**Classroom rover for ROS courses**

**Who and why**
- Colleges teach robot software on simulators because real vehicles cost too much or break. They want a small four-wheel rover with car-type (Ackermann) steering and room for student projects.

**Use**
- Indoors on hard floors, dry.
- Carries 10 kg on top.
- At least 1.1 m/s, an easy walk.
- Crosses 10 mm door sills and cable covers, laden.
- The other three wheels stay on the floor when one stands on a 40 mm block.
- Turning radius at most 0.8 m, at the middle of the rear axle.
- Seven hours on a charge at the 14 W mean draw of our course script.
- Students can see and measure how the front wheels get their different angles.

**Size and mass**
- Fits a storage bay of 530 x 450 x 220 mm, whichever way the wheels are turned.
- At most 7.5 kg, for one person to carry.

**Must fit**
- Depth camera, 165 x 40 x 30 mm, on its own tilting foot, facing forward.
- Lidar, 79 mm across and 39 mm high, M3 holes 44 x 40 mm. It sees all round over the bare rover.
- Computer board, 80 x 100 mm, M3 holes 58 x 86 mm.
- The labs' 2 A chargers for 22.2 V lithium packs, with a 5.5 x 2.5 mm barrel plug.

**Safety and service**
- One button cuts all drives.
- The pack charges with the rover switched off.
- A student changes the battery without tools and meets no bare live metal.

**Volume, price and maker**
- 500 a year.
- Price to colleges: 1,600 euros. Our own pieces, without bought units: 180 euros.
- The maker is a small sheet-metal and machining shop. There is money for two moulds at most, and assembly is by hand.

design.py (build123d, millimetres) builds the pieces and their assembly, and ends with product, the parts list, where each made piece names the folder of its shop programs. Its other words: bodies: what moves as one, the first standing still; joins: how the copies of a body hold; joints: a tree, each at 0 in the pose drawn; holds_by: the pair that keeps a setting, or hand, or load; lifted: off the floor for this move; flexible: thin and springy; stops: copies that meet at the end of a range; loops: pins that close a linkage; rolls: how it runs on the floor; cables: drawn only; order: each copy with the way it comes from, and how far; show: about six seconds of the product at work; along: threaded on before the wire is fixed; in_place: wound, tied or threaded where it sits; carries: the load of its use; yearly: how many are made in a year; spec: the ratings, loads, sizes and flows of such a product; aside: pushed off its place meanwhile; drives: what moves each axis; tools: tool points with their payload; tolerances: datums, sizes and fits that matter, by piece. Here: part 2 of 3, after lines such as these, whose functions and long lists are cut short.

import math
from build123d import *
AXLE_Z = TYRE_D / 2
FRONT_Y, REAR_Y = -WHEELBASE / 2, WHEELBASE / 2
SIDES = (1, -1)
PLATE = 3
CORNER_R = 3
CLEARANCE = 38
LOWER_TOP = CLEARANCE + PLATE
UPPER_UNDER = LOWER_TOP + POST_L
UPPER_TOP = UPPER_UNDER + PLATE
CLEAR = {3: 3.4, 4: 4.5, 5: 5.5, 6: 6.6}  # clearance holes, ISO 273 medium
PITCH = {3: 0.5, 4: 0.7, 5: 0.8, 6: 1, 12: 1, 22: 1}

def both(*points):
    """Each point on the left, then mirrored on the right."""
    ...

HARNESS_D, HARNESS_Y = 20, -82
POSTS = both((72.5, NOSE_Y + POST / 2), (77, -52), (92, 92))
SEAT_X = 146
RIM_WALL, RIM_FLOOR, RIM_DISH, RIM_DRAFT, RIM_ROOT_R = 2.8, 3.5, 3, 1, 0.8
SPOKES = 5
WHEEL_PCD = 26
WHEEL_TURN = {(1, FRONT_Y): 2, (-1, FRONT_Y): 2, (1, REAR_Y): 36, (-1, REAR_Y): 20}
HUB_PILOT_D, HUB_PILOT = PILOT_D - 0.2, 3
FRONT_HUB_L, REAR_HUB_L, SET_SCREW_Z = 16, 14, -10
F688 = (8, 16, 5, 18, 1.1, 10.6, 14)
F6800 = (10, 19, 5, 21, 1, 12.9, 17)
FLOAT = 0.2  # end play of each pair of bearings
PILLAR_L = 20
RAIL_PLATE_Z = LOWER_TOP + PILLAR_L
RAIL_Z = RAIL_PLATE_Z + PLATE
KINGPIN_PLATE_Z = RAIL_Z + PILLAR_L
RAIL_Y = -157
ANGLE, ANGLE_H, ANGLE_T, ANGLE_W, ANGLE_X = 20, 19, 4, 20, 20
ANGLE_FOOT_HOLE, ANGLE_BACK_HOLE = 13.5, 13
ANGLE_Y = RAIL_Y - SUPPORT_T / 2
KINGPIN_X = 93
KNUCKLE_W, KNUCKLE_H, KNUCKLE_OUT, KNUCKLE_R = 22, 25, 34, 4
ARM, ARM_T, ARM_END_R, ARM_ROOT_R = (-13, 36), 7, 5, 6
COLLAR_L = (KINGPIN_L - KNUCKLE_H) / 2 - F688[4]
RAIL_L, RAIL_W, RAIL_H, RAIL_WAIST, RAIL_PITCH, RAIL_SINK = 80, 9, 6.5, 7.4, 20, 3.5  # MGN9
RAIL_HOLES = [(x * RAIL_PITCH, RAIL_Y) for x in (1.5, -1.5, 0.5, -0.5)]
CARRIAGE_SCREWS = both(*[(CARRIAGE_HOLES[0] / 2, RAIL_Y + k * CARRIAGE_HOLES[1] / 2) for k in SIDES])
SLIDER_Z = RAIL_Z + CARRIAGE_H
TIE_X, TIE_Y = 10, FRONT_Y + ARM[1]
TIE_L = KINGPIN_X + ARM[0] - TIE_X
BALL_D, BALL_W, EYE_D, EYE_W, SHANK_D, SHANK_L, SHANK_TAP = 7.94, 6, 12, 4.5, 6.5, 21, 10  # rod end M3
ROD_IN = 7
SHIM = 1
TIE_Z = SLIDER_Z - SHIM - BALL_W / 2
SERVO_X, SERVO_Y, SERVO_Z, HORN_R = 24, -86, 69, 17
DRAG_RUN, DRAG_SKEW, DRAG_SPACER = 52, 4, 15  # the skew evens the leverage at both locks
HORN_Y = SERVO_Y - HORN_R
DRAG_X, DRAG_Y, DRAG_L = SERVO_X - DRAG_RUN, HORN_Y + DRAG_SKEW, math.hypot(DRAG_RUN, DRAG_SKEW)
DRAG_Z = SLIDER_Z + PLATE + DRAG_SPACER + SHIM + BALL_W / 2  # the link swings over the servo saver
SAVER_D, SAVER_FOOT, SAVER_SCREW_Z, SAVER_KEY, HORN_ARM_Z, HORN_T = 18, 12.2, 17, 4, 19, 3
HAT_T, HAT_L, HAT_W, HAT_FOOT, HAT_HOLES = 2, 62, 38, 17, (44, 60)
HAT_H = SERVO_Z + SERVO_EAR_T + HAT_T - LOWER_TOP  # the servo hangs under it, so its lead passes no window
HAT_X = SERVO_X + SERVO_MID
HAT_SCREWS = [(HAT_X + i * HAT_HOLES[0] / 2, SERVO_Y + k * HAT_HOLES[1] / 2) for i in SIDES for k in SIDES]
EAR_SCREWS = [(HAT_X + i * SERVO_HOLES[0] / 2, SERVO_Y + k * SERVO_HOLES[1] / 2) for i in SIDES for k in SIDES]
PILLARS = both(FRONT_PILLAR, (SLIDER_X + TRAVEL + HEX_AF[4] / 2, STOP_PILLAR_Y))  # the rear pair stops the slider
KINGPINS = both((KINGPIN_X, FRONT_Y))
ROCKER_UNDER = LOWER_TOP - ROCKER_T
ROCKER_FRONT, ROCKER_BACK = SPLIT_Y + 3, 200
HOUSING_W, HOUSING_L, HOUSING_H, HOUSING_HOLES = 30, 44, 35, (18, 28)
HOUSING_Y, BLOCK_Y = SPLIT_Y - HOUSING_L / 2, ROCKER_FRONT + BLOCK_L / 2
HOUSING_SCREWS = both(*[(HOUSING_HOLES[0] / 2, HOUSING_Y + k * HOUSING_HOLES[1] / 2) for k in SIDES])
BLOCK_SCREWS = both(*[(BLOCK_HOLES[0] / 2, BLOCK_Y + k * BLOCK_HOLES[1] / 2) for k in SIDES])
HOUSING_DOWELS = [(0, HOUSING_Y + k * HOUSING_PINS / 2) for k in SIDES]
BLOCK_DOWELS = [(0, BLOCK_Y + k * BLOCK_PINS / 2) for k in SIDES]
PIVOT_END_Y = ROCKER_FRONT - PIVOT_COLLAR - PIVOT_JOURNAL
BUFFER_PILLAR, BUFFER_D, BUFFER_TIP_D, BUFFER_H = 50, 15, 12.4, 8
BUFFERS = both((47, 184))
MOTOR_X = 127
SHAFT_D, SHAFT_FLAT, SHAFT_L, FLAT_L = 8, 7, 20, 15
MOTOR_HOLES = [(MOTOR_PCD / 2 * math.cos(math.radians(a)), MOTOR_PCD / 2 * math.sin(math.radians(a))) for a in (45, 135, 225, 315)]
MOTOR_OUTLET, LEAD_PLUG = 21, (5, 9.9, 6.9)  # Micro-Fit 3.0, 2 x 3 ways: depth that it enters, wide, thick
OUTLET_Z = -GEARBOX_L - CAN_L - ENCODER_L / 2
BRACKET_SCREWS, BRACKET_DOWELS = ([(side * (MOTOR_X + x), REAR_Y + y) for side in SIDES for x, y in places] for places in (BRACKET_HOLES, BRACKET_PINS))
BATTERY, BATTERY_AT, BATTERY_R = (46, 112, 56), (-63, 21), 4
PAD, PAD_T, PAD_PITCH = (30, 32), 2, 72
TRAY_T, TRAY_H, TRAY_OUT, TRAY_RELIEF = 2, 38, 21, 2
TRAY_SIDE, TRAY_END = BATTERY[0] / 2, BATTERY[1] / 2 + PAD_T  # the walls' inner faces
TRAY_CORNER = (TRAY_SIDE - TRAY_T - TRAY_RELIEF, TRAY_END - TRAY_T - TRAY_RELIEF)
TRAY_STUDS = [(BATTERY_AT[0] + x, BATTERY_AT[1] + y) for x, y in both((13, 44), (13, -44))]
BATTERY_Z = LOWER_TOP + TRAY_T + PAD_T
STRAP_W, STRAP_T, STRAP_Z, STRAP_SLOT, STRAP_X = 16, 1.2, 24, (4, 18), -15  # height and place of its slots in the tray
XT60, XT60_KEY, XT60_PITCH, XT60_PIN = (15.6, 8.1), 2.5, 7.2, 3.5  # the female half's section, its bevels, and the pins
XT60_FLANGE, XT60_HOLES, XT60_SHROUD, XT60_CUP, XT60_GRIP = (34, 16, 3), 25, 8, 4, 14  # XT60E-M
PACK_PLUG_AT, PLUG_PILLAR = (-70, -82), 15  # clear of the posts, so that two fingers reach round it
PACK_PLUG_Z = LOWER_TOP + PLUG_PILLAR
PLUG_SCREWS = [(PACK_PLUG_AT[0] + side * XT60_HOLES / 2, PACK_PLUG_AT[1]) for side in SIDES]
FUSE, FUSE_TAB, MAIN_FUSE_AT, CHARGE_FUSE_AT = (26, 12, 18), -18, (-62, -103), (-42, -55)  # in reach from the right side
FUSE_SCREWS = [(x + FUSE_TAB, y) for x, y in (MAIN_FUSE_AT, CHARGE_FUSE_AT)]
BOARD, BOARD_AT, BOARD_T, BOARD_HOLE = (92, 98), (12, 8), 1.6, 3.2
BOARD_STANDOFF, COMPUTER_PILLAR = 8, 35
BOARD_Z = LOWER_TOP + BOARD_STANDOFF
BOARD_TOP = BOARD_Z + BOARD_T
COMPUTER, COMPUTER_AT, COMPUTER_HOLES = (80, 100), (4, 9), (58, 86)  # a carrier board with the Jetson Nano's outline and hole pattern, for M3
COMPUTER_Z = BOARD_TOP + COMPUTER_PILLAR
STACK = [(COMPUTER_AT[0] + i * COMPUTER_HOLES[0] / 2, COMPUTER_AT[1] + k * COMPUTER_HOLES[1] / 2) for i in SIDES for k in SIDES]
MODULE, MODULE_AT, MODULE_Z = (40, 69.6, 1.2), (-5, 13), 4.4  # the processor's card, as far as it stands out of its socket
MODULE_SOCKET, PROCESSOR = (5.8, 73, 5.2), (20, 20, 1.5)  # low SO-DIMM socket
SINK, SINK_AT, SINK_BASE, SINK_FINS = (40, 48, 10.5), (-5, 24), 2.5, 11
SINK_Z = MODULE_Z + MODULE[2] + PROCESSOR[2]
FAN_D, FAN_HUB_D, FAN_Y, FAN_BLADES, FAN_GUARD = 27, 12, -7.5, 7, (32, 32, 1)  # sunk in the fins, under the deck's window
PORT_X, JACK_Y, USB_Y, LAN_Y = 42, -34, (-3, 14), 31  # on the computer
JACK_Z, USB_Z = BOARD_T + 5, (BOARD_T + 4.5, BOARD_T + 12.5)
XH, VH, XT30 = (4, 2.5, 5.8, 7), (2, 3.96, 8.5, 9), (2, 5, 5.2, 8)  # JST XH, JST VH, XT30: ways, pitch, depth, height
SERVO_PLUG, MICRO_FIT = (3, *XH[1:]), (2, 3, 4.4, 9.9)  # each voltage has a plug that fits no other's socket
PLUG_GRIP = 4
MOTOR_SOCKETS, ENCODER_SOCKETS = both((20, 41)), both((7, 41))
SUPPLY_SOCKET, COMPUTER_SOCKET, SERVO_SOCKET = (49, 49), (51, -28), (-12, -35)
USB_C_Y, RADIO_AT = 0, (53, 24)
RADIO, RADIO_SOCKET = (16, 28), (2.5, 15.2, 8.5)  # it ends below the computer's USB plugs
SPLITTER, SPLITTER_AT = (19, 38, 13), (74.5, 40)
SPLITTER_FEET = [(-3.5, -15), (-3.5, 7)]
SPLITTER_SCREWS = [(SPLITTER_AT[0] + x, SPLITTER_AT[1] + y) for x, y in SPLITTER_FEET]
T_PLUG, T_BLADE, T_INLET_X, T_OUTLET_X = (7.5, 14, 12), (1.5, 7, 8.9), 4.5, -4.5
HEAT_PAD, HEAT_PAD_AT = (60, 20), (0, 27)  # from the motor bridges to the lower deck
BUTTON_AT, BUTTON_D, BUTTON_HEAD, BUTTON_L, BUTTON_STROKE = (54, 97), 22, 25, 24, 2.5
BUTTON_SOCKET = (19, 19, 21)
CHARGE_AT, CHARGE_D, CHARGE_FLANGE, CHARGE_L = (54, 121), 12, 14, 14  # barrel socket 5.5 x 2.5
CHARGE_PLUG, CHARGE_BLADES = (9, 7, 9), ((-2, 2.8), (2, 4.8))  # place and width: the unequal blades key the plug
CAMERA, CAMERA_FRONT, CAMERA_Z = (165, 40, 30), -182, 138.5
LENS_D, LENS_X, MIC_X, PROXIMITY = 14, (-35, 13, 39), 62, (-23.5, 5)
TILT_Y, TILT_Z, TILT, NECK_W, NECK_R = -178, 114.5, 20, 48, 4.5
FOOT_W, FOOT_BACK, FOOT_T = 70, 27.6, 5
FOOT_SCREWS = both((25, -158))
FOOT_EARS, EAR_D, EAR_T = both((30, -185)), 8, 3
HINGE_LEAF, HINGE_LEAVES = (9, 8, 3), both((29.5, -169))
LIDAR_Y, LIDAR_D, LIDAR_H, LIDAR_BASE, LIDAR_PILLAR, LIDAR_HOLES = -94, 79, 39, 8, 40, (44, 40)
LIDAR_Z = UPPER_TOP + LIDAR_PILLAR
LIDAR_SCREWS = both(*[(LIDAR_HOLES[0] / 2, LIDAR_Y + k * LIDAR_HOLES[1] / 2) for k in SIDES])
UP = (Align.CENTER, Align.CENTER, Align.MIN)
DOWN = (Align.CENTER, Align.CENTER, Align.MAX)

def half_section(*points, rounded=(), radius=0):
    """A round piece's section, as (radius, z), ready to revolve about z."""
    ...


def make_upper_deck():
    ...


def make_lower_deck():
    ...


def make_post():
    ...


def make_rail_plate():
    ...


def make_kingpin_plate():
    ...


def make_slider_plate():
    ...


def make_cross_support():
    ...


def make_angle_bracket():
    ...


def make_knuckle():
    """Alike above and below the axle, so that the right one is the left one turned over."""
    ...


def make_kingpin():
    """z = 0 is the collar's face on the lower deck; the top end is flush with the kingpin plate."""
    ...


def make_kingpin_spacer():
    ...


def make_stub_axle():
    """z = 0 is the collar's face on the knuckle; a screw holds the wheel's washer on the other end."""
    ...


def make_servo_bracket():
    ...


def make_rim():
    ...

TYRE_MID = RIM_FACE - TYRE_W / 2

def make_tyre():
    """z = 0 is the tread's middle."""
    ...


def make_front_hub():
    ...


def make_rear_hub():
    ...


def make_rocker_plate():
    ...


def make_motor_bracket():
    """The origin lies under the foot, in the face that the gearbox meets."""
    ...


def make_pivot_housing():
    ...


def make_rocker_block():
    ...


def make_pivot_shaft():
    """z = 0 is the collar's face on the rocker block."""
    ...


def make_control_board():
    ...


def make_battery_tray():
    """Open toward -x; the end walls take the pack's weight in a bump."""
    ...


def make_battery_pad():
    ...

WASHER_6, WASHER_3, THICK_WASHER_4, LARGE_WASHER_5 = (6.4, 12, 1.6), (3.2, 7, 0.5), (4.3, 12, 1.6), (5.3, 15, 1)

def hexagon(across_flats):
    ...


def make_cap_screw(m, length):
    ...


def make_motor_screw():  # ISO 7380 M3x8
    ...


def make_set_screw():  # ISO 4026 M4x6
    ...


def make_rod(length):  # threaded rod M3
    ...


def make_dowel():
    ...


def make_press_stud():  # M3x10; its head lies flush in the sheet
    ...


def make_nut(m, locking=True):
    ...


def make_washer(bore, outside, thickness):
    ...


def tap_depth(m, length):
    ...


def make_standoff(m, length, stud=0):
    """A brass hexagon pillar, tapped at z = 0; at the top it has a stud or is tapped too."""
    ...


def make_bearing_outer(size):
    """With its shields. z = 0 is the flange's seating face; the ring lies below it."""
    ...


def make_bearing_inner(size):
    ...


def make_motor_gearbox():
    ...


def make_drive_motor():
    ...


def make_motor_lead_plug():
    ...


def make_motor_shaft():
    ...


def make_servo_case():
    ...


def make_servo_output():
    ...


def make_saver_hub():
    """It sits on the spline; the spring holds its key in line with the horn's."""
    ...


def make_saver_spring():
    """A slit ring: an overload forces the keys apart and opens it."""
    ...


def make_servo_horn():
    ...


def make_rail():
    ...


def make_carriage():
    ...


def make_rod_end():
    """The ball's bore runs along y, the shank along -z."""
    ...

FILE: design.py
def make_rod_end_ball():
    with BuildPart() as ball:
        Sphere(BALL_D / 2)
        Box(BALL_D, BALL_W, BALL_D, mode=Mode.INTERSECT)
        Cylinder(3 / 2, BALL_W, rotation=(90, 0, 0), mode=Mode.SUBTRACT)
    return ball.part


def make_buffer_stud():
    with BuildPart() as stud:
        Cylinder(4 / 2, 10, align=UP)
        chamfer(stud.edges().group_by(Axis.Z)[-1], 0.4)
        Cylinder(BUFFER_D / 2 - 1, 1.5, align=DOWN)
    return stud.part


def make_buffer():
    with BuildPart() as buffer:
        Cone(BUFFER_TIP_D / 2, BUFFER_D / 2, BUFFER_H, align=DOWN)
        fillet(buffer.edges().group_by(Axis.Z)[0], 0.6)
        Cylinder(BUFFER_D / 2 - 1, 1.5, align=DOWN, mode=Mode.SUBTRACT)
    return buffer.part


# Bought sensors


def make_camera():
    """The origin lies on the tilt axis."""
    wide, deep, high = CAMERA
    front, mid = CAMERA_FRONT - TILT_Y, CAMERA_Z - TILT_Z
    face = Plane((0, front, mid), x_dir=(1, 0, 0), z_dir=(0, -1, 0))
    with BuildPart() as camera:
        with BuildSketch(face):
            SlotOverall(wide, high)
        extrude(amount=-deep)
        fillet(camera.edges().group_by(Axis.Y)[0] + camera.edges().group_by(Axis.Y)[-1], 0.8)
        with BuildSketch(face):  # seam round the front pane
            SlotOverall(wide - 3, high - 3)
            SlotOverall(wide - 4, high - 4, mode=Mode.SUBTRACT)
        extrude(amount=-0.4, mode=Mode.SUBTRACT)
        with Locations(face):
            with Locations(*[(x, 0) for x in LENS_X]):
                Hole(LENS_D / 2, 3)
            with Locations(*[(PROXIMITY[0], k * PROXIMITY[1]) for k in SIDES]):
                Hole(1.75, 1.5)
            with Locations(*both((MIC_X, 0))):
                Hole(1, 1.5)
        with BuildSketch(Plane.YZ):
            Circle(NECK_R)
            Rectangle(2 * NECK_R - 1, mid - high / 2 + 1, align=(Align.CENTER, Align.MIN))
        extrude(amount=NECK_W / 2, both=True)
        Cylinder(2, FOOT_W - 6, rotation=(0, 90, 0))  # hinge pins
        with Locations(Plane((0, front + deep, mid), z_dir=(0, 1, 0))):
            Cylinder(3.5, 6, align=UP)  # sleeve of the lead
    return camera.part


def make_camera_lens():
    with BuildPart() as lens:
        Cylinder(LENS_D / 2, 1.5, align=UP)
    return lens.part


def make_camera_foot():
    low, lug = UPPER_TOP - TILT_Z, NECK_R + 0.5
    with BuildPart() as foot:
        with BuildSketch(Plane.XY.offset(low)):
            with Locations((0, (FOOT_BACK - 7) / 2)):
                RectangleRounded(FOOT_W, FOOT_BACK + 7, 4)
        extrude(amount=FOOT_T)
        Cylinder(lug, FOOT_W, rotation=(0, 90, 0))
        with Locations((0, -6, low)):
            Box(NECK_W + 6, 2, 2 - low, align=UP)  # lip that ends the downward tilt
        with Locations(Plane((10, -7, -0.5), z_dir=(0, -1, 0))):
            Cylinder(1.5, 0.8, align=UP)  # head of the friction screw
        Box(NECK_W + 0.2, 2 * lug + 0.1, -2 * low, mode=Mode.SUBTRACT)
        Cylinder(2.02, FOOT_W, rotation=(0, 90, 0), mode=Mode.SUBTRACT)
        with Locations(*[(x, y - TILT_Y, low) for x, y in FOOT_SCREWS]):
            Cylinder(3 / 2, FOOT_T, align=UP, mode=Mode.SUBTRACT)
        with Locations(*[(x, y - TILT_Y, low + EAR_T) for x, y in FOOT_EARS]):
            Cylinder(EAR_D / 2, EAR_T, align=DOWN)
            Cylinder(EAR_D / 2 - 0.8, -2 * low, align=UP, mode=Mode.SUBTRACT)
            Hole(CLEAR[3] / 2)
    return foot.part


def make_camera_hinge_leaf():
    with BuildPart() as leaf:
        Box(*HINGE_LEAF, align=UP)
        fillet(leaf.edges().filter_by(Axis.Z), 1)
        with Locations((0, 0, HINGE_LEAF[2])):
            Cylinder(1.8, 0.6, align=UP)  # rivet
    return leaf.part


def make_lidar_base():
    with BuildPart() as base:
        Cylinder(LIDAR_D / 2, LIDAR_BASE, align=UP)
        fillet(base.edges().sort_by(Axis.Z)[0], 2)
        with Locations(*[(x, y - LIDAR_Y) for x, y in LIDAR_SCREWS]):
            Cylinder(3 / 2, LIDAR_BASE - 1, align=UP, mode=Mode.SUBTRACT)
        with Locations((0, 0, LIDAR_BASE)):
            Hole(6.05, LIDAR_BASE - 2)
        with Locations(Plane((0, LIDAR_D / 2, LIDAR_BASE / 2 + 0.5), z_dir=(0, 1, 0))):
            Cylinder(3, 6)  # sleeve of the lead
    return base.part


def make_lidar_window():
    high = LIDAR_H - LIDAR_BASE
    with BuildPart() as cover:
        Cylinder(LIDAR_D / 2, high, align=UP)
        fillet(cover.edges().sort_by(Axis.Z)[-1], 2.5)
        Cylinder(LIDAR_D / 2 - 2, high - 2, align=UP, mode=Mode.SUBTRACT)
        with Locations((0, 0, high)):
            Hole(1.5, 0.4)  # gate mark
    return cover.part


def make_lidar_rotor():
    with BuildPart() as rotor, Locations((0, 0, 1)):
        Cylinder(6, LIDAR_BASE - 1.2, align=DOWN)
        Cylinder(34, 3, align=UP)
    return rotor.part


def make_lidar_head():
    with BuildPart() as head:
        with Locations((0, -8, 4)):
            Box(40, 34, 21, align=UP)
        with Locations(*[Plane((x, -25, 15), z_dir=(0, -1, 0)) for x in (-9, 9)]):
            Cylinder(7, 3, align=UP)  # laser and receiver
    return head.part


# Bought electrics


def make_battery():
    with BuildPart() as pack:
        Box(*BATTERY, align=UP)
        fillet(pack.edges().filter_by(Axis.Y), BATTERY_R)
    return pack.part


def make_battery_strap():
    """Across the pack's open side, out through both slots and round the tray."""
    slot, end = STRAP_X + STRAP_SLOT[0] / 2, TRAY_END + TRAY_T
    side = [(-BATTERY[0] / 2, BATTERY[1] / 2), (slot - 2.8, BATTERY[1] / 2), (slot, end), (TRAY_CORNER[0], end), (TRAY_SIDE + TRAY_T, TRAY_CORNER[1])]
    with BuildPart() as strap:
        with BuildSketch() as loop:
            Polygon(*[(x, -y) for x, y in side], *reversed(side), align=None)
            inside = loop.sketch_local
            offset(amount=STRAP_T)
            add(inside, mode=Mode.SUBTRACT)
        extrude(amount=STRAP_W / 2, both=True)
    return strap.part


def xt60_sketch(grown=0):
    """Two bevelled corners key the halves."""
    with BuildSketch() as section:
        Rectangle(XT60[0] + 2 * grown, XT60[1] + 2 * grown)
        chamfer(section.vertices().group_by(Axis.X)[-1], XT60_KEY + 0.6 * grown)
    return section.sketch


def make_battery_plug():
    """The rover's half: its pins stand inside a shroud, and are dead while the pack is off."""
    with BuildPart() as plug:
        with BuildSketch():
            RectangleRounded(*XT60_FLANGE[:2], CORNER_R)
            with GridLocations(XT60_HOLES, 1, 2, 1):
                Circle(CLEAR[3] / 2, mode=Mode.SUBTRACT)
        extrude(amount=XT60_FLANGE[2])
        extrude(Plane.XY.offset(XT60_FLANGE[2]) * (xt60_sketch(1.5) - xt60_sketch(0.1)), XT60_SHROUD)
        with Locations((0, 0, -XT60_CUP)), GridLocations(XT60_PITCH, 1, 2, 1):
            Cylinder(XT60_PIN / 2, XT60_CUP + XT60_FLANGE[2] + XT60_SHROUD - 1, align=UP)  # solder cups and pins
    return plug.part


def make_battery_socket():
    """The pack's half: no live metal stands out of it."""
    with BuildPart() as socket:
        extrude(xt60_sketch(), XT60_SHROUD + XT60_GRIP)
        with GridLocations(XT60_PITCH, 1, 2, 1):
            Cylinder(XT60_PIN / 2 - 0.02, XT60_SHROUD - 0.5, align=UP, mode=Mode.SUBTRACT)
        with Locations(*[(-1, side * XT60[1] / 2, XT60_SHROUD + z) for side in SIDES for z in (3, 6, 9)]):
            Box(10, 1, 1.2, mode=Mode.SUBTRACT)  # finger ribs
    return socket.part


def make_computer():
    with BuildPart() as computer:
        with BuildSketch():
            RectangleRounded(*COMPUTER, CORNER_R)
            with GridLocations(*COMPUTER_HOLES, 2, 2):
                Circle(BOARD_HOLE / 2, mode=Mode.SUBTRACT)
        extrude(amount=BOARD_T)
        with Locations((-36.5, 0, BOARD_T)):
            Box(5, 51, 8, align=UP)  # 40-way header
        with Locations((-12, -31, BOARD_T), (12, -33, BOARD_T), (30, -19, BOARD_T)):
            Box(9, 9, 2, align=UP)  # chips and chokes
        with Locations((0, -29, BOARD_T), (0, -37, BOARD_T), (21, -29, BOARD_T)):
            Cylinder(3.15, 6, align=UP)  # capacitors
        with Locations((MODULE_AT[0] + (MODULE[0] + MODULE_SOCKET[0]) / 2, MODULE_AT[1], BOARD_T)):
            Box(*MODULE_SOCKET, align=UP)
        with Locations((*MODULE_AT, MODULE_Z)):
            Box(*MODULE, align=UP)
            with Locations((-11, -22, MODULE[2]), (6, -26, MODULE[2]), (8, -18, MODULE[2])):
                Box(10, 6, 1, align=UP)  # memory and supply chips
        with Locations((*SINK_AT, SINK_Z)):
            Box(*PROCESSOR, align=DOWN)
    return computer.part


def make_computer_sink():
    wide, long, high = SINK
    pitch = (wide - 1.2) / (SINK_FINS - 1)
    with BuildPart() as sink:
        Box(wide, long, high, align=UP)
        with Locations((0, 0, high)), GridLocations(pitch, 1, SINK_FINS - 1, 1):
            Box(pitch - 1.2, long, high - SINK_BASE, align=DOWN, mode=Mode.SUBTRACT)
        with Locations((0, FAN_Y, high)):
            Hole(FAN_D / 2 + 0.5, high - SINK_BASE)
    return sink.part


def make_computer_fan():
    """z = 0 is the fins' top. It draws air through its guard and blows it along the fins; the rotor is drawn fast to the guard."""
    deep = SINK[2] - SINK_BASE - 1
    with BuildPart() as fan:
        with BuildSketch():
            RectangleRounded(*FAN_GUARD[:2], 2)
            Circle(FAN_D / 2 - 1, mode=Mode.SUBTRACT)
            Circle(FAN_HUB_D / 2)
            with PolarLocations(FAN_D / 3, 4, 45):
                Rectangle(FAN_D / 3, 1.5)
        extrude(amount=FAN_GUARD[2])
        Cylinder(FAN_HUB_D / 2, deep, align=DOWN)
        with Locations((0, 0, -deep / 2 - 0.2)), PolarLocations((FAN_D + FAN_HUB_D) / 4 - 0.6, FAN_BLADES):
            Box((FAN_D - FAN_HUB_D) / 2 + 0.8, 0.6, deep - 1, rotation=(40, 0, 0))
    return fan.part


USB_A = (9, 12.1, 4.6)  # USB-A: depth that the plug enters, wide, high


def make_usb_ports():
    with BuildPart() as ports:
        Box(17, 14.5, 16, align=(Align.MAX, Align.CENTER, Align.MIN))
        with Locations(*[(0, 0, z - BOARD_T) for z in USB_Z]):
            Box(2 * USB_A[0], *USB_A[1:], mode=Mode.SUBTRACT)
    return ports.part


def make_network_port():
    with BuildPart() as port:
        Box(21, 16, 14, align=(Align.MAX, Align.CENTER, Align.MIN))
        with Locations((0, 0, 7)):
            Box(28, 11.9, 8.5, mode=Mode.SUBTRACT)  # RJ45
    return port.part


def make_computer_jack():
    with BuildPart() as jack:
        Box(14, 9, 10, align=(Align.MAX, Align.CENTER, Align.MIN))
        with Locations(Plane.YZ * Location((0, JACK_Z - BOARD_T))):
            Hole(2.8, 9)  # barrel 5.5 x 2.1
    return jack.part


def make_usb_plug(grip):
    """A short USB-A plug; it enters along -x."""
    with BuildPart() as plug:
        Box(grip, 14, 7, align=(Align.MIN, Align.CENTER, Align.CENTER))
        fillet(plug.edges().filter_by(Axis.X), 1.5)
        Box(USB_A[0], USB_A[1] - 0.1, USB_A[2] - 0.1, align=(Align.MAX, Align.CENTER, Align.CENTER))
    return plug.part


def make_barrel_plug():
    with BuildPart() as plug, Locations(Plane.YZ):
        Cylinder(4, 11, align=UP)
        Cylinder(2.75, 9, align=DOWN)
    return plug.part


def make_usb_c_socket():
    with BuildPart() as socket:
        with BuildSketch(Plane.YZ * Location((0, 1.6))):
            RectangleRounded(9, 3.2, 1.2)
        extrude(amount=-7.3)
        with BuildSketch(Plane.YZ * Location((0, 1.6))):
            RectangleRounded(8.35, 2.55, 1)
        extrude(amount=-6.2, mode=Mode.SUBTRACT)
    return socket.part


def make_usb_c_plug():
    with BuildPart() as plug:
        with BuildSketch(Plane.YZ * Location((0, 1.6))):
            RectangleRounded(12, 6, 2)
        extrude(amount=8)
        with BuildSketch(Plane.YZ * Location((0, 1.6))):
            RectangleRounded(8.25, 2.45, 1)
        extrude(amount=-6.2)
    return plug.part


def socket_length(kind):
    ways, pitch, deep, high = kind
    return (ways - 1) * pitch + 4.5


def make_socket(kind):
    ways, pitch, deep, high = kind
    with BuildPart() as socket:
        Box(socket_length(kind), deep, high, align=UP)
        with Locations((0, 0, high)):
            Box(socket_length(kind) - 1.6, deep - 1.6, high - 2, align=DOWN, mode=Mode.SUBTRACT)
            with Locations((0, deep / 2)):
                Box(1.6, 2, high - 2, align=DOWN, mode=Mode.SUBTRACT)  # keyway
    return socket.part


def make_plug(kind):
    ways, pitch, deep, high = kind
    with BuildPart() as plug:
        with Locations((0, 0, high)):
            Box(socket_length(kind), deep - 1, PLUG_GRIP, align=UP)
            Box(socket_length(kind) - 1.7, deep - 1.7, high - 2, align=DOWN)
            with Locations((0, deep / 2 - 0.6)):
                Box(1.4, 1, high - 2, align=DOWN)  # key
    return plug.part


def make_radio_socket():
    with BuildPart() as socket:
        Box(*RADIO_SOCKET, align=UP)
        with Locations((0, 0, RADIO_SOCKET[2])), GridLocations(1, 2.54, 1, 6):
            Box(0.6, 0.6, 6, align=DOWN, mode=Mode.SUBTRACT)
    return socket.part


def make_radio_module():
    with BuildPart() as radio:
        Box(*RADIO_SOCKET[:2], 2.5, align=UP)
        Box(1.6, *RADIO, align=UP)
        with Locations((-1.5, 0, RADIO[1] - 1)):
            Box(1.6, 13, 23, align=DOWN)  # the radio on its carrier
        with GridLocations(1, 2.54, 1, 6):
            Box(0.64, 0.64, 5.5, align=DOWN)
    return radio.part


LEVER_Y = (-11, 0, 11)


def make_splitter():
    wide, long, high = SPLITTER
    with BuildPart() as block:
        Box(*SPLITTER, align=UP)
        fillet(block.edges().filter_by(Axis.Z), 1.5)
        with Locations(Plane.YZ.offset(wide / 2) * Location((0, high - 3.5))), GridLocations(4.2, 1, 8, 1):
            Hole(1.2, 4)  # wire entries for accessories
        with Locations((T_INLET_X, long / 2, high / 2)):
            Box(T_BLADE[0], 2 * T_BLADE[1], T_BLADE[2])
        with Locations((T_OUTLET_X, long / 2, high / 2)):
            Box(T_BLADE[0] + 0.1, 2 * T_BLADE[1], T_BLADE[2] + 0.1, mode=Mode.SUBTRACT)
        with Locations(*SPLITTER_FEET):
            Cylinder(3 / 2, 7, align=UP, mode=Mode.SUBTRACT)
    return block.part


def make_splitter_lever():
    with BuildPart() as lever:
        Box(4, 8, 7, align=(Align.MIN, Align.CENTER, Align.MIN))
        chamfer(lever.edges().filter_by(Axis.Y).group_by(Axis.X)[-1], 1.5)
    return lever.part


def make_t_plug(female=False):
    """The half that brings the current is the female one."""
    with BuildPart() as plug:
        Box(*T_PLUG, align=(Align.CENTER, Align.MIN, Align.CENTER))
        with Locations(*[(side * T_PLUG[0] / 2, y, 0) for side in SIDES for y in (3, 6, 9)]):
            Box(1, 1.2, T_PLUG[2], mode=Mode.SUBTRACT)  # finger ribs
        if female:
            Box(T_BLADE[0] - 0.05, 2 * T_BLADE[1] + 1, T_BLADE[2] + 0.1, mode=Mode.SUBTRACT)
        else:
            Box(*T_BLADE, align=(Align.CENTER, Align.MAX, Align.CENTER))
    return plug.part


def make_heat_pad():
    with BuildPart() as pad:
        Box(*HEAT_PAD, BOARD_STANDOFF, align=UP)  # squeezed by 1, as it is fitted
    return pad.part


def make_fuse_holder():
    with BuildPart() as holder:
        Box(*FUSE, align=UP)
        with Locations((0, 0, FUSE[2])):
            Box(11, 6, 5, align=UP)  # the blade fuse's grip
        with BuildSketch():
            with Locations((FUSE_TAB / 2, 0)):
                SlotCenterToCenter(abs(FUSE_TAB), 9)
            with Locations((FUSE_TAB, 0)):
                Circle(CLEAR[3] / 2, mode=Mode.SUBTRACT)
        extrude(amount=2)
    return holder.part


def make_power_switch():
    with BuildPart() as switch:
        Cylinder(BUTTON_HEAD / 2, 2.2, align=UP)
        chamfer(switch.edges().sort_by(Axis.Z)[-1], 1)
        Cylinder(BUTTON_D / 2, BUTTON_L, align=DOWN)
        with Locations((0, 0, 2.2)):
            Hole(8.55, 8)
        with Locations((0, 0, -4)):
            Cylinder(9.3, 1.5 + BUTTON_STROKE, align=DOWN, mode=Mode.SUBTRACT)  # the button's collar runs here
        with Locations((0, 0, -BUTTON_L)), GridLocations(8, 1, 2, 1):
            Box(0.8, 2.8, 7, align=DOWN)  # blade terminals
    return switch.part


def make_power_button():
    with BuildPart() as button:
        with Locations((0, 0, 2.5)):
            Cylinder(8.5, 6.5, align=DOWN)
        with Locations((0, 0, -4)):
            Cylinder(9.25, 1.5, align=DOWN)
    return button.part


def make_switch_socket():
    with BuildPart() as socket:
        Box(*BUTTON_SOCKET, align=DOWN)
        fillet(socket.edges().filter_by(Axis.Z), 2)
        with Locations((BUTTON_SOCKET[0] / 2, 0, 0)):
            Box(2, 3, BUTTON_SOCKET[2], align=DOWN, mode=Mode.SUBTRACT)  # room for the latch
        with GridLocations(8, 1, 2, 1):
            Box(0.75, 2.8, 7.5, align=DOWN, mode=Mode.SUBTRACT)
    return socket.part


def make_panel_nut(d, across_flats):
    with BuildPart() as nut:
        extrude(hexagon(across_flats), -3)
        Cylinder(d / 2, 3, align=DOWN, mode=Mode.SUBTRACT)
    return nut.part


def make_charge_socket():
    with BuildPart() as socket:
        Cylinder(CHARGE_FLANGE / 2, 2, align=UP)
        Cylinder(CHARGE_D / 2, CHARGE_L, align=DOWN)
        with Locations((0, 0, 2)):
            Hole(3.15, 10)
        for x, wide in CHARGE_BLADES:
            with Locations((x, 0, -CHARGE_L)):
                Box(0.5, wide, 6, align=DOWN)
    return socket.part


def make_charge_plug():
    with BuildPart() as plug:
        Box(*CHARGE_PLUG, align=DOWN)
        for x, wide in CHARGE_BLADES:
            with Locations((x, 0, 0)):
                Box(0.45, wide, 6.5, align=DOWN, mode=Mode.SUBTRACT)
    return plug.part


def make_snap_bush():
    r = HARNESS_D / 2
    with BuildPart() as bush:
        revolve(half_section((r - 1.2, 1.5), (r + 1.5, 1.5), (r + 1.5, 0), (r - 0.05, 0), (r - 0.05, -PLATE - 0.3), (r + 0.5, -PLATE - 0.3),
                             (r - 0.5, -PLATE - 4), (r - 1.2, -PLATE - 4)), Axis.Z)
        with PolarLocations(r, 8):
            Box(4, 2, PLATE + 4, align=DOWN, mode=Mode.SUBTRACT)  # slits between the fingers
    return bush.part


def make_charge_cap():
    with BuildPart() as cap:
        with Locations((0, 0, 2)):
            Cylinder(CHARGE_FLANGE / 2, 2.5, align=UP)
            Cylinder(3.3, 5, align=DOWN)
        fillet(cap.edges().sort_by(Axis.Z)[-1], 1)
        with BuildSketch(Plane.XZ):  # the tether's loop
            with Locations((-12, 3)):
                SlotOverall(12, 6)
                SlotOverall(10, 4, mode=Mode.SUBTRACT)
            Rectangle(CHARGE_FLANGE, 4, mode=Mode.SUBTRACT)
        extrude(amount=2, both=True)
    return cap.part


# Places


def at(x, y, z, way=(0, 0, 1), toward=None):
    """A place whose z axis points this way."""
    return Plane((x, y, z), z_dir=way, x_dir=toward or ((0, 1, 0) if way[0] else (1, 0, 0))).location


def above(places, z):
    return [at(x, y, z) for x, y in places]


def below(places, z):
    return [at(x, y, z, (0, 0, -1)) for x, y in places]


def wheel_at(side, y):
    turn = math.radians(WHEEL_TURN[side, y])
    return at(side * SEAT_X, y, AXLE_Z, (side, 0, 0), (0, math.cos(turn), math.sin(turn)))


def link_ends(first, second, z):
    """Both ends of a link, each with its x axis toward the other."""
    return [at(*a, z, toward=Vector(b) - Vector(a)) for a, b in ((first, second), (second, first))]


def rod_length(link):
    return round(link - 2 * (SHANK_L - ROD_IN))


if __name__ == "__main__":
    flip, frame_top = Rot(180, 0, 0), KINGPIN_PLATE_Z + PLATE
    fronts, rears = [wheel_at(side, FRONT_Y) for side in SIDES], [wheel_at(side, REAR_Y) for side in SIDES]
    knuckles = [at(side * KINGPIN_X, FRONT_Y, AXLE_Z, (0, 0, side), (side, 0, 0)) for side in SIDES]
    motors = [at(side * MOTOR_X, REAR_Y, AXLE_Z, (side, 0, 0), (0, -1, 0)) for side in SIDES]
    kingpin_bearings = [at(x, y, AXLE_Z + k * KNUCKLE_H / 2, (0, 0, k)) for x, y in KINGPINS for k in SIDES]
    hub_bearings = [wheel * seat for wheel in fronts for seat in (Pos(0, 0, HUB_PILOT), Pos(0, 0, -FRONT_HUB_L) * flip)]
    pivot_bearings = [at(0, HOUSING_Y + k * HOUSING_L / 2, AXLE_Z, (0, k, 0)) for k in SIDES]
    axle_ends = [wheel * Pos(0, 0, HUB_PILOT + F688[4] + FLOAT) for wheel in fronts]
    arm_pins, tie_pins, angle_feet = both((KINGPIN_X + ARM[0], TIE_Y)), both((TIE_X, TIE_Y)), both((ANGLE_X, ANGLE_Y - ANGLE_FOOT_HOLE))
    drag_pin, horn_pin = [(DRAG_X, DRAG_Y)], [(SERVO_X, HORN_Y)]
    ends = [end for pins in zip(tie_pins, arm_pins) for end in link_ends(*pins, TIE_Z)] + link_ends(*horn_pin, *drag_pin, DRAG_Z)
    along_link, lying = Rot(0, 90, 0), at(0, 0, 0, (-1, 0, 0), (0, -1, 0))
    servo, tilt = Pos(SERVO_X, SERVO_Y, SERVO_Z), Pos(0, TILT_Y, TILT_Z)
    computer, splitter = Pos(*COMPUTER_AT, COMPUTER_Z), Pos(*SPLITTER_AT, BOARD_Z)
    button, charge = Pos(*BUTTON_AT, UPPER_TOP), Pos(*CHARGE_AT, UPPER_TOP)
    tray, pack_plug, sink = Pos(*BATTERY_AT, LOWER_TOP), Pos(*PACK_PLUG_AT, PACK_PLUG_Z), computer * Pos(*SINK_AT, SINK_Z)
    floor_pads = [at(0, k * PAD_PITCH / 2, TRAY_T) for k in SIDES]
    end_pads = [at(TRAY_CORNER[0] - PAD[0] / 2 - 1, k * TRAY_END, TRAY_H - PAD[1] / 2 - 1, (0, -k, 0)) for k in SIDES]
    usb_c = Pos(BOARD_AT[0] + BOARD[0] / 2 + 0.5, USB_C_Y, BOARD_TOP)

    m3x6, m3x8, m3x10, m3x12, m3x16, m3x20 = (make_cap_screw(3, length) for length in (6, 8, 10, 12, 16, 20))
    m4x10, m4x16, m4x20, m6x16 = make_cap_screw(4, 10), make_cap_screw(4, 16), make_cap_screw(4, 20), make_cap_screw(6, 16)
    nut3, nut4, jam_nut, dowel, press_stud = make_nut(3), make_nut(4), make_nut(3, locking=False), make_dowel(), make_press_stud()
    washer3, washer4, washer6, shim = make_washer(*WASHER_3), make_washer(*THICK_WASHER_4), make_washer(*WASHER_6), make_washer(3.1, 6, SHIM)
    post, rim, tyre, knuckle, kingpin, spacer = make_post(), make_rim(), make_tyre(), make_knuckle(), make_kingpin(), make_kingpin_spacer()
    stub_axle, front_hub, rear_hub, angle, motor_bracket = make_stub_axle(), make_front_hub(), make_rear_hub(), make_angle_bracket(), make_motor_bracket()
    outer8, inner8, outer10, inner10 = make_bearing_outer(F688), make_bearing_inner(F688), make_bearing_outer(F6800), make_bearing_inner(F6800)
    gearbox, drive_motor, motor_shaft, motor_screw, set_screw = make_motor_gearbox(), make_drive_motor(), make_motor_shaft(), make_motor_screw(), make_set_screw()
    rod_end, ball, tie_rod = make_rod_end(), make_rod_end_ball(), make_rod(rod_length(TIE_L))
    lower_pillar, upper_pillar, buffer_pillar = make_standoff(4, PILLAR_L), make_standoff(4, PILLAR_L, 8), make_standoff(4, BUFFER_PILLAR)
    standoff, computer_pillar, lidar_pillar = make_standoff(3, BOARD_STANDOFF, 6), make_standoff(3, COMPUTER_PILLAR), make_standoff(3, LIDAR_PILLAR, 6)
    buffer, buffer_stud, lens, hinge_leaf, lever = make_buffer(), make_buffer_stud(), make_camera_lens(), make_camera_hinge_leaf(), make_splitter_lever()
    pad, fuse_holder, plug_pillar = make_battery_pad(), make_fuse_holder(), make_standoff(3, PLUG_PILLAR)
    usb_ports, usb_plug, lead_plug = make_usb_ports(), make_usb_plug(14), make_motor_lead_plug()
    vh_socket, vh_plug, xh_socket, xh_plug = make_socket(VH), make_plug(VH), make_socket(XH), make_plug(XH)

    assembly = Compound(children=[
        Pos(0, 0, CLEARANCE) * make_lower_deck(),  # Lower deck-1
        Pos(0, 0, UPPER_UNDER) * make_upper_deck(),  # Upper deck-1
        *[p * post for p in above(POSTS, LOWER_TOP)],  # Post
        *[p * washer6 for p in below(POSTS, CLEARANCE) + above(POSTS, UPPER_TOP)],  # Post washer
        *[p * m6x16 for p in below(POSTS, CLEARANCE - WASHER_6[2]) + above(POSTS, UPPER_TOP + WASHER_6[2])],  # Post screw with thread lock

        Pos(0, RAIL_Y, LOWER_TOP) * make_cross_support(),  # Cross support-1
        *[p * angle for p in above(both((ANGLE_X, ANGLE_Y)), LOWER_TOP)],  # Angle bracket
        *[at(side * ANGLE_X, ANGLE_Y - ANGLE_T, LOWER_TOP + ANGLE_BACK_HOLE, (0, -1, 0)) * m4x10 for side in SIDES],  # Support screw with thread lock
        *[p * m4x16 for p in below(angle_feet, CLEARANCE)],  # Angle screw
        *[p * nut4 for p in above(angle_feet, LOWER_TOP + ANGLE_T)],  # Angle nut
        *[p * lower_pillar for p in above(PILLARS, LOWER_TOP)],  # Lower pillar
        Pos(0, 0, RAIL_PLATE_Z) * make_rail_plate(),  # Rail plate-1
        *[p * upper_pillar for p in below(PILLARS, KINGPIN_PLATE_Z)],  # Upper pillar
        Pos(0, 0, KINGPIN_PLATE_Z) * make_kingpin_plate(),  # Kingpin plate-1
        *[p * washer4 for p in below(KINGPINS, CLEARANCE) + above(KINGPINS, frame_top)],  # Kingpin washer
        *[p * m4x10 for p in below(PILLARS, CLEARANCE) + below(KINGPINS, CLEARANCE - THICK_WASHER_4[2]) + above(PILLARS, frame_top) + above(KINGPINS, frame_top + THICK_WASHER_4[2])],  # Frame screw with thread lock

        *[p * kingpin for p in above(KINGPINS, LOWER_TOP)],  # Kingpin
        *[p * spacer for p in above(KINGPINS, KINGPIN_PLATE_Z - COLLAR_L)],  # Kingpin spacer
        *[p * knuckle for p in knuckles],  # Knuckle
        *[p * outer8 for p in kingpin_bearings],  # Kingpin bearing outer ring
        *[p * inner8 for p in kingpin_bearings],  # Kingpin bearing inner ring
        *[at(side * (KINGPIN_X + KNUCKLE_OUT), FRONT_Y, AXLE_Z, (side, 0, 0)) * stub_axle for side in SIDES],  # Stub axle
        *[p * front_hub for p in fronts],  # Front hub
        *[p * outer8 for p in hub_bearings],  # Hub bearing outer ring
        *[p * inner8 for p in hub_bearings],  # Hub bearing inner ring
        *[p * washer4 for p in axle_ends],  # Axle washer
        *[p * Pos(0, 0, THICK_WASHER_4[2]) * m4x10 for p in axle_ends],  # Axle screw with thread lock

        Pos(0, RAIL_Y, RAIL_Z) * make_rail(),  # Steering rail-1
        Pos(0, RAIL_Y, RAIL_Z) * make_carriage(),  # Steering carriage-1
        *[p * m3x12 for p in above(RAIL_HOLES, RAIL_Z + RAIL_H - RAIL_SINK)],  # Rail screw with thread lock
        Pos(0, 0, SLIDER_Z) * make_slider_plate(),  # Slider plate-1
        *[p * washer3 for p in above(CARRIAGE_SCREWS, SLIDER_Z + PLATE)],  # Carriage washer
        *[p * m3x6 for p in above(CARRIAGE_SCREWS, SLIDER_Z + PLATE + WASHER_3[2])],  # Carriage screw with thread lock
        *[p * lying * rod_end for p in ends],  # Rod end
        *[p * lying * ball for p in ends],  # Rod end ball
        *[p * Pos(SHANK_L, 0, 0) * along_link * jam_nut for p in ends],  # Jam nut
        *[p * Pos(SHANK_L - ROD_IN, 0, 0) * along_link * flip * tie_rod for p in ends[0:4:2]],  # Tie rod
        ends[4] * Pos(SHANK_L - ROD_IN, 0, 0) * along_link * flip * make_rod(rod_length(DRAG_L)),  # Drag rod-1
        Pos(DRAG_X, DRAG_Y, SLIDER_Z + PLATE) * make_washer(3.2, 10, DRAG_SPACER),  # Drag spacer-1
        *[p * shim for p in above(arm_pins, AXLE_Z + ARM_T / 2) + below(tie_pins, SLIDER_Z) + below(drag_pin + horn_pin, DRAG_Z - BALL_W / 2)],  # Ball shim
        *[p * m3x20 for p in above(arm_pins, TIE_Z + BALL_W / 2)],  # Arm screw
        Pos(DRAG_X, DRAG_Y, DRAG_Z + BALL_W / 2) * make_cap_screw(3, 30),  # Drag screw-1

        *[p * m3x16 for p in above(tie_pins, SLIDER_Z + PLATE) + above(horn_pin, DRAG_Z + BALL_W / 2)],  # Link screw
        *[p * nut3 for p in below(arm_pins, AXLE_Z - ARM_T / 2) + below(tie_pins, TIE_Z - BALL_W / 2) + below(drag_pin, SLIDER_Z) + below(horn_pin, SERVO_Z + HORN_ARM_Z)],  # Link nut
        Pos(HAT_X, SERVO_Y, LOWER_TOP) * make_servo_bracket(),  # Servo bracket-1
        servo * make_servo_case(),  # Servo case-1
        servo * make_servo_output(),  # Servo output-1
        servo * make_saver_hub(),  # Saver hub-1
        servo * make_saver_spring(),  # Saver spring-1
        servo * make_servo_horn(),  # Servo horn-1
        servo * Pos(0, 0, SAVER_SCREW_Z) * m3x6,  # Horn screw with thread lock-1
        *[p * washer3 for p in below(EAR_SCREWS, SERVO_Z)],  # Servo washer
        *[p * m3x10 for p in above(EAR_SCREWS, LOWER_TOP + HAT_H)],  # Servo screw
        *[p * nut3 for p in below(EAR_SCREWS, SERVO_Z - WASHER_3[2])],  # Servo nut
        *[p * m3x10 for p in below(HAT_SCREWS + FUSE_SCREWS, CLEARANCE)],  # Deck screw
        *[p * nut3 for p in above(HAT_SCREWS + FUSE_SCREWS, LOWER_TOP + HAT_T)],  # Deck nut

        *[p * dowel for p in above(HOUSING_DOWELS, CLEARANCE) + above(BLOCK_DOWELS + BRACKET_DOWELS, ROCKER_UNDER)],  # Dowel
        Pos(0, HOUSING_Y, LOWER_TOP) * make_pivot_housing(),  # Pivot housing-1
        *[p * m4x10 for p in below(HOUSING_SCREWS, CLEARANCE)],  # Housing screw with thread lock
        *[p * outer10 for p in pivot_bearings],  # Pivot bearing outer ring
        *[p * inner10 for p in pivot_bearings],  # Pivot bearing inner ring
        at(0, ROCKER_FRONT, AXLE_Z, (0, -1, 0)) * make_pivot_shaft(),  # Pivot shaft-1
        at(0, PIVOT_END_Y, AXLE_Z, (0, -1, 0)) * make_washer(*LARGE_WASHER_5),  # Pivot washer-1
        at(0, PIVOT_END_Y - LARGE_WASHER_5[2], AXLE_Z, (0, -1, 0)) * make_cap_screw(5, 10),  # Pivot screw with thread lock-1
        Pos(0, 0, ROCKER_UNDER) * make_rocker_plate(),  # Rocker plate-1
        Pos(0, BLOCK_Y, LOWER_TOP) * make_rocker_block(),  # Rocker block-1
        *[p * m4x10 for p in below(BLOCK_SCREWS + BUFFERS, ROCKER_UNDER)],  # Rocker screw with thread lock
        *[p * buffer_pillar for p in above(BUFFERS, LOWER_TOP)],  # Buffer pillar
        *[p * buffer_stud for p in below(BUFFERS, LOWER_TOP + BUFFER_PILLAR)],  # Buffer stud
        *[p * buffer for p in below(BUFFERS, LOWER_TOP + BUFFER_PILLAR)],  # Rubber buffer
        *[at(side * MOTOR_X, REAR_Y, LOWER_TOP, toward=(side, 0, 0)) * motor_bracket for side in SIDES],  # Motor bracket
        *[p * m4x20 for p in below(BRACKET_SCREWS, ROCKER_UNDER)],  # Bracket screw
        *[p * nut4 for p in above(BRACKET_SCREWS, LOWER_TOP + PLATE)],  # Bracket nut
        *[p * gearbox for p in motors],  # Motor gearbox
        *[p * drive_motor for p in motors],  # Drive motor
        *[p * Pos(MOTOR_OUTLET, 0, OUTLET_Z) * lead_plug for p in motors],  # Motor lead plug
        *[p * Pos(0, 0, MOTOR_X - SEAT_X) * motor_shaft for p in rears],  # Motor shaft
        *[p * Pos(x, y, PLATE) * motor_screw for p in motors for x, y in MOTOR_HOLES],  # Motor screw with thread lock
        *[p * rear_hub for p in rears],  # Rear hub
        *[p * q * set_screw for p in rears for q in (at(SHAFT_FLAT - SHAFT_D / 2 + 6, 0, SET_SCREW_Z, (1, 0, 0)), at(0, SHAFT_D / 2 + 6, SET_SCREW_Z, (0, 1, 0)))],  # Set screw with thread lock

        *[p * rim for p in fronts + rears],  # Rim
        *[p * Pos(0, 0, TYRE_MID) * tyre for p in fronts + rears],  # Tyre
        *[p * q * Pos(0, 0, RIM_FLOOR) * m3x10 for p in fronts + rears for q in PolarLocations(WHEEL_PCD / 2, SPOKES)],  # Wheel screw with thread lock

        tray * make_battery_tray(),  # Battery tray-1
        *[p * press_stud for p in below(TRAY_STUDS, LOWER_TOP + TRAY_T)],  # Tray stud
        *[p * nut3 for p in below(TRAY_STUDS, CLEARANCE)],  # Tray nut
        *[tray * p * pad for p in floor_pads + end_pads],  # Battery pad
        Pos(*BATTERY_AT, BATTERY_Z) * make_battery(),  # Battery-1
        tray * Pos(0, 0, STRAP_Z) * make_battery_strap(),  # Battery strap-1
        *[p * plug_pillar for p in above(PLUG_SCREWS, LOWER_TOP)],  # Plug pillar
        pack_plug * make_battery_plug(),  # Battery plug-1
        *[p * m3x8 for p in below(PLUG_SCREWS, CLEARANCE) + above(PLUG_SCREWS, PACK_PLUG_Z + XT60_FLANGE[2])],  # Plug screw with thread lock
        pack_plug * Pos(0, 0, XT60_FLANGE[2]) * make_battery_socket(),  # Battery socket-1
        Pos(*MAIN_FUSE_AT, LOWER_TOP) * fuse_holder,  # Fuse holder-1
        Pos(*CHARGE_FUSE_AT, LOWER_TOP) * fuse_holder,  # Charging fuse holder-1
        Pos(*HEAT_PAD_AT, LOWER_TOP) * make_heat_pad(),  # Thermal pad-1
        *[p * standoff for p in above(STACK + SPLITTER_SCREWS, LOWER_TOP)],  # Standoff
        *[p * m3x6 for p in below(STACK + SPLITTER_SCREWS, CLEARANCE)],  # Standoff screw with thread lock
        Pos(*BOARD_AT, BOARD_Z) * make_control_board(),  # Control board-1
        Pos(*SUPPLY_SOCKET, BOARD_TOP) * make_socket(XT30),  # Supply socket-1
        Pos(*SUPPLY_SOCKET, BOARD_TOP) * make_plug(XT30),  # Supply plug-1
        *[p * vh_socket for p in above(MOTOR_SOCKETS, BOARD_TOP)],  # Motor socket
        *[p * vh_plug for p in above(MOTOR_SOCKETS, BOARD_TOP)],  # Motor plug
        *[p * xh_socket for p in above(ENCODER_SOCKETS, BOARD_TOP)],  # Encoder socket
        *[p * xh_plug for p in above(ENCODER_SOCKETS, BOARD_TOP)],  # Encoder plug
        Pos(*COMPUTER_SOCKET, BOARD_TOP) * make_socket(MICRO_FIT),  # Five volt socket-1
        Pos(*COMPUTER_SOCKET, BOARD_TOP) * make_plug(MICRO_FIT),  # Five volt plug-1
        Pos(*SERVO_SOCKET, BOARD_TOP) * make_socket(SERVO_PLUG),  # Steering socket-1
        Pos(*SERVO_SOCKET, BOARD_TOP) * make_plug(SERVO_PLUG),  # Steering plug-1
        usb_c * make_usb_c_socket(),  # USB-C socket-1
        usb_c * make_usb_c_plug(),  # USB-C plug-1
        Pos(*RADIO_AT, BOARD_TOP) * make_radio_socket(),  # Radio socket-1
        Pos(*RADIO_AT, BOARD_TOP + RADIO_SOCKET[2]) * make_radio_module(),  # Radio module-1
        splitter * make_splitter(),  # Power splitter-1
        *[splitter * Pos(SPLITTER[0] / 2, y, 0) * lever for y in LEVER_Y],  # Splitter lever
        splitter * Pos(T_INLET_X, SPLITTER[1] / 2, SPLITTER[2] / 2) * make_t_plug(female=True),  # T socket-1
        splitter * Pos(T_OUTLET_X, SPLITTER[1] / 2, SPLITTER[2] / 2) * make_t_plug(),  # T plug-1
        *[p * computer_pillar for p in above(STACK, BOARD_TOP)],  # Computer pillar
        computer * make_computer(),  # Computer-1
        sink * make_computer_sink(),  # Computer heat sink-1
        sink * Pos(0, FAN_Y, SINK[2]) * make_computer_fan(),  # Computer fan-1
        *[computer * Pos(PORT_X, y, BOARD_T) * usb_ports for y in USB_Y],  # Computer USB ports
        computer * Pos(PORT_X, LAN_Y, BOARD_T) * make_network_port(),  # Computer network port-1
        computer * Pos(PORT_X, JACK_Y, BOARD_T) * make_computer_jack(),  # Computer jack-1
        *[p * m3x6 for p in above(STACK, COMPUTER_Z + BOARD_T)],  # Computer screw with thread lock
        *[computer * Pos(PORT_X, USB_Y[stack], USB_Z[level]) * usb_plug for stack, level in ((0, 1), (0, 0), (1, 1))],  # USB plug
        computer * Pos(PORT_X, JACK_Y, JACK_Z) * make_barrel_plug(),  # Barrel plug-1

        button * make_power_switch(),  # Power switch-1
        button * make_power_button(),  # Power button-1
        button * Pos(0, 0, -PLATE) * make_panel_nut(BUTTON_D, BUTTON_HEAD),  # Switch nut-1
        button * Pos(0, 0, -BUTTON_L) * make_switch_socket(),  # Switch socket-1
        charge * make_charge_socket(),  # Charging socket-1
        charge * make_charge_cap(),  # Charging cap-1
        charge * Pos(0, 0, -CHARGE_L) * make_charge_plug(),  # Charging lead plug-1
        charge * Pos(0, 0, -PLATE) * make_panel_nut(CHARGE_D, CHARGE_FLANGE),  # Charging nut-1
        Pos(0, HARNESS_Y, UPPER_TOP) * make_snap_bush(),  # Cable bush-1
        tilt * make_camera_foot(),  # Camera foot-1
        *[p * hinge_leaf for p in above(HINGE_LEAVES, UPPER_TOP + FOOT_T)],  # Camera hinge leaf
        *[p * m3x12 for p in above(FOOT_EARS, UPPER_TOP + EAR_T)],  # Foot screw
        *[p * nut3 for p in below(FOOT_EARS, UPPER_UNDER)],  # Foot nut
        tilt * make_camera(),  # Depth camera-1
        *[at(x, CAMERA_FRONT + 3, CAMERA_Z, (0, -1, 0)) * lens for x in LENS_X],  # Camera lens
        *[p * lidar_pillar for p in above(LIDAR_SCREWS, UPPER_TOP)],  # Lidar pillar
        *[p * m3x8 for p in below(LIDAR_SCREWS + FOOT_SCREWS, UPPER_UNDER)],  # Sensor screw with thread lock
        Pos(0, LIDAR_Y, LIDAR_Z) * make_lidar_base(),  # Lidar base-1
        Pos(0, LIDAR_Y, LIDAR_Z + LIDAR_BASE) * make_lidar_rotor(),  # Lidar rotor-1
        Pos(0, LIDAR_Y, LIDAR_Z + LIDAR_BASE) * make_lidar_head(),  # Lidar range head-1
        Pos(0, LIDAR_Y, LIDAR_Z + LIDAR_BASE) * make_lidar_window(),  # Lidar window-1
    ])


def copies(name, *numbers):
    return [f"{name}-{n}" for n in numbers]


def run(name, first, last):
    return copies(name, *range(first, last + 1))


def made(folder, material, finish="aluminium", **more):
    return {"folder": folder, "material": material, "finish": finish, **more}


def bright(name):
    return {"bought": name, "finish": "stainless steel"}


def unit(name, material, finish, grams, *threads):
    return {"bought": name, "material": material, "finish": finish, "grams": grams, **({"threads": list(threads)} if threads else {})}


def thread(m, z0, z1, x=0, y=0, male=False):
    return {"male": male, "d": m, "pitch": PITCH[m], "from": [x, y, z0], "to": [x, y, z1]}


def pillar(m, length, grams, stud=0):
    deep = tap_depth(m, length)
    top = thread(m, length, length + stud, male=True) if stud else thread(m, length, length - deep)
    name = f"male-female hexagon standoff M{m} x {length} + {stud}" if stud else f"hexagon standoff M{m} x {length}, female-female"
    return unit(name + ", brass", "brass", "brass", grams, thread(m, 0, deep), top)


def held(*features):
    return {"general": "ISO 2768-mK", "features": list(features)}


def fit(d, band, *place):
    return {"at": list(place), "d": d, "size": band, "ra": 0.8}


def located(d, places, position=0.1):
    """Reamed holes in a face at z = 0 that set a wheel's heading; a jig holds 0.1, the mill 0.05."""
    return [{"at": [x, y, 1.5], "d": d, "size": "H7", "position": position} for x, y in places]


def end_face(*place):
    """One of the faces that together leave a bearing pair its end float."""
    return {"at": list(place), "place": 0.03}


def put(names, way=(0, 0, 1), travel=30):
    return {"put": [names] if isinstance(names, str) else names, "from": list(way), "travel": travel}


def cable(d, colour, *points):
    """Points are (place, direction), on the chassis unless a body's name comes first."""
    return {"d": d, "finish": colour + " rubber", "through": [list(p) if len(p) == 3 else ["chassis", *p] for p in points]}


TOP, UNDER, LEFT, RIGHT, FRONT, BACK = (0, 0, 1), (0, 0, -1), (1, 0, 0), (-1, 0, 0), (0, -1, 0), (0, 1, 0)
HANDS = ((1, 1, "left"), (2, -1, "right"))
AL = "aluminium 6061-T6"
GEAR_MOTOR = "planetary gear motor 36 mm, 24 V 35 W, 27:1, 230 rpm, 1.3 N m, suppressed, with 500-line encoder"
SERVO = "hobby servo standard 60 g, digital, 180 deg, 2 N m, 6.5 V, with potentiometer"
SAVER = f"servo saver, 25-tooth spline, arm {HORN_R}, gives way at 1.8 N m"
RAIL = "profile rail and carriage miniature 9, long (MGN9H), 80 long, 2.55 kN"
ROD_END = "female rod end M3, right-hand, bore 3, 2.4 kN"
BEARING_8, BEARING_10 = "flanged ball bearing F688ZZ 8 x 16 x 5", "flanged ball bearing F6800-2RS 10 x 19 x 5"
BUFFER = "rubber buffer with stud 15 x 8, M4 x 10, 250 N"
DEPTH_CAMERA = "structured-light depth camera on a friction hinge foot, USB 5 V 2.5 W"
LIDAR = "360 degree time-of-flight lidar, 30 m, 12 Hz, brushless motor with encoder, USB 5 V 2 W"
ROS_COMPUTER = "embedded GPU computer on its carrier with low heat sink and fan, 5 V 10 W"
SWITCH = "panel push button 22 mm, latching, flush, 36 V 10 A"
CHARGING = "DC barrel socket, panel 5.5 x 2.5, M12, 30 V 5 A"
SPLIT = "lever power splitter with T-plug inlet and outlet, 32 A"
PORT_FACE = COMPUTER_AT[0] + PORT_X
BATTERY_SIDE, UNDER_BOARD = BATTERY_AT[0] - BATTERY[0] / 2, LOWER_TOP + 2
PLUG_END = SPLITTER_AT[1] + SPLITTER[1] / 2 + T_PLUG[1]
INLET_X, OUTLET_X = SPLITTER_AT[0] + T_INLET_X, SPLITTER_AT[0] + T_OUTLET_X
PLUG_Z = BOARD_Z + SPLITTER[2] / 2
ENCODER_X, LEAD_Y = MOTOR_X + OUTLET_Z, REAR_Y - MOTOR_OUTLET - PLUG_GRIP


def plug_top(place, kind, dx=0):
    return (place[0] + dx, place[1], BOARD_TOP + kind[3] + PLUG_GRIP)


def pack_pole(side, live):
    """Plus is outboard: on the pack's socket, or on the plug's solder cups."""
    return (PACK_PLUG_AT[0] - side * XT60_PITCH / 2, PACK_PLUG_AT[1], PACK_PLUG_Z + (XT60_FLANGE[2] + XT60_SHROUD + XT60_GRIP if live else -XT60_CUP))


def fuse_outlet(place, dy=0):
    return (place[0] + FUSE[0] / 2, place[1] + dy, LOWER_TOP + 3)


def charge_pole(k):
    return (CHARGE_AT[0] + CHARGE_BLADES[k][0], CHARGE_AT[1], UPPER_TOP - CHARGE_L - CHARGE_PLUG[2])


def usb(stack, level, along, dy=0, dz=0):
    return (PORT_FACE + along, COMPUTER_AT[1] + USB_Y[stack] + dy, COMPUTER_Z + USB_Z[level] + dz)


def wheel_copies(n):
    return [f"Rim-{n}", f"Tyre-{n}", *run("Wheel screw with thread lock", 5 * n - 4, 5 * n)]


def rings(name, n):
    return [f"{name} bearing outer ring-{n}", f"{name} bearing inner ring-{n}"]


def link_copies(n, rod):
    return [rod, *copies("Rod end", 2 * n - 1, 2 * n), *copies("Jam nut", 2 * n - 1, 2 * n)]


def link_group(name, n, rod, along):
    """A rod with its jam nuts and rod ends, set to length in a jig."""
    ways = ((2 * n - 1, [-v for v in along]), (2 * n, along))
    return {"group": name, "steps": [{"put": [rod]}, *[put(f"Jam nut-{k}", way, 15) for k, way in ways], *[put([f"Rod end-{k}", f"Rod end ball-{k}"], way, 15) for k, way in ways]]}


def set_screw_way(side, k):
    turn = math.radians(WHEEL_TURN[side, REAR_Y] + 90 * side * k)
    return (0, math.cos(turn), math.sin(turn))


SAVER_COPIES = ["Saver hub-1", "Saver spring-1", "Servo horn-1"]
SOCKETS = ["Supply socket-1", *copies("Motor socket", 1, 2), *copies("Encoder socket", 1, 2), "Five volt socket-1", "Steering socket-1", "USB-C socket-1", "Radio socket-1"]
PLUGS = [name.replace("socket", "plug") for name in SOCKETS[:-2]]

product = {
    "name": "Four-wheel ROS education rover with Ackermann steering",
    "yearly": 500,
    "pieces": {
        "Lower deck": made("lower_deck", AL),
        "Upper deck": made("upper_deck", AL),
        "Post": made("post", "aluminium 6063-T6"),
        "Cross support": made("cross_support", AL),
        "Angle bracket": made("angle_bracket", "aluminium 6063-T6"),
        "Rail plate": made("rail_plate", AL),
        "Kingpin plate": made("kingpin_plate", AL),
        "Slider plate": made("slider_plate", AL),
        "Kingpin": made("kingpin", "stainless steel 303", "stainless steel"),
        "Kingpin spacer": made("kingpin_spacer", "stainless steel 303", "stainless steel"),
        "Knuckle": made("knuckle", AL),
        "Stub axle": made("stub_axle", "steel C45", "blackened steel"),
        "Front hub": made("front_hub", AL),
        "Rear hub": made("rear_hub", AL),
        "Servo bracket": made("servo_bracket", "aluminium 5052-H32"),
        "Pivot housing": made("pivot_housing", AL),
        "Pivot shaft": made("pivot_shaft", "steel C45", "blackened steel"),
        "Rocker plate": made("rocker_plate", AL),
        "Rocker block": made("rocker_block", AL),
        "Motor bracket": made("motor_bracket", "mild steel S235", "zinc steel"),
        "Rim": made("rim", "PA6-GF30", "#d4d6d8 paint"),
        "Tyre": made("tyre", "rubber NR", "black rubber"),
        "Battery tray": made("battery_tray", "aluminium 5052-H32"),
        "Battery pad": made("battery_pad", "foam", "black foam"),
        "Control board": made("control_board", "FR4", "black plastic"),

        "Post screw with thread lock": bright("ISO4762 M6x16"),
        "Pivot screw with thread lock": bright("ISO4762 M5x10"),
        **{name: bright("ISO4762 M4x10") for name in ("Support screw with thread lock", "Frame screw with thread lock", "Housing screw with thread lock", "Rocker screw with thread lock",
                                                      "Axle screw with thread lock")},
        "Angle screw": bright("ISO4762 M4x16"),
        "Bracket screw": bright("ISO4762 M4x20"),
        **{name: bright("ISO4762 M3x6") for name in ("Carriage screw with thread lock", "Horn screw with thread lock", "Standoff screw with thread lock", "Computer screw with thread lock")},
        **{name: bright("ISO4762 M3x8") for name in ("Sensor screw with thread lock", "Plug screw with thread lock")},
        **{name: bright("ISO4762 M3x10") for name in ("Servo screw", "Deck screw", "Wheel screw with thread lock")},
        "Rail screw with thread lock": bright("ISO4762 M3x12"),
        "Foot screw": {"bought": "ISO4762 M3x12", "finish": "blackened steel"},
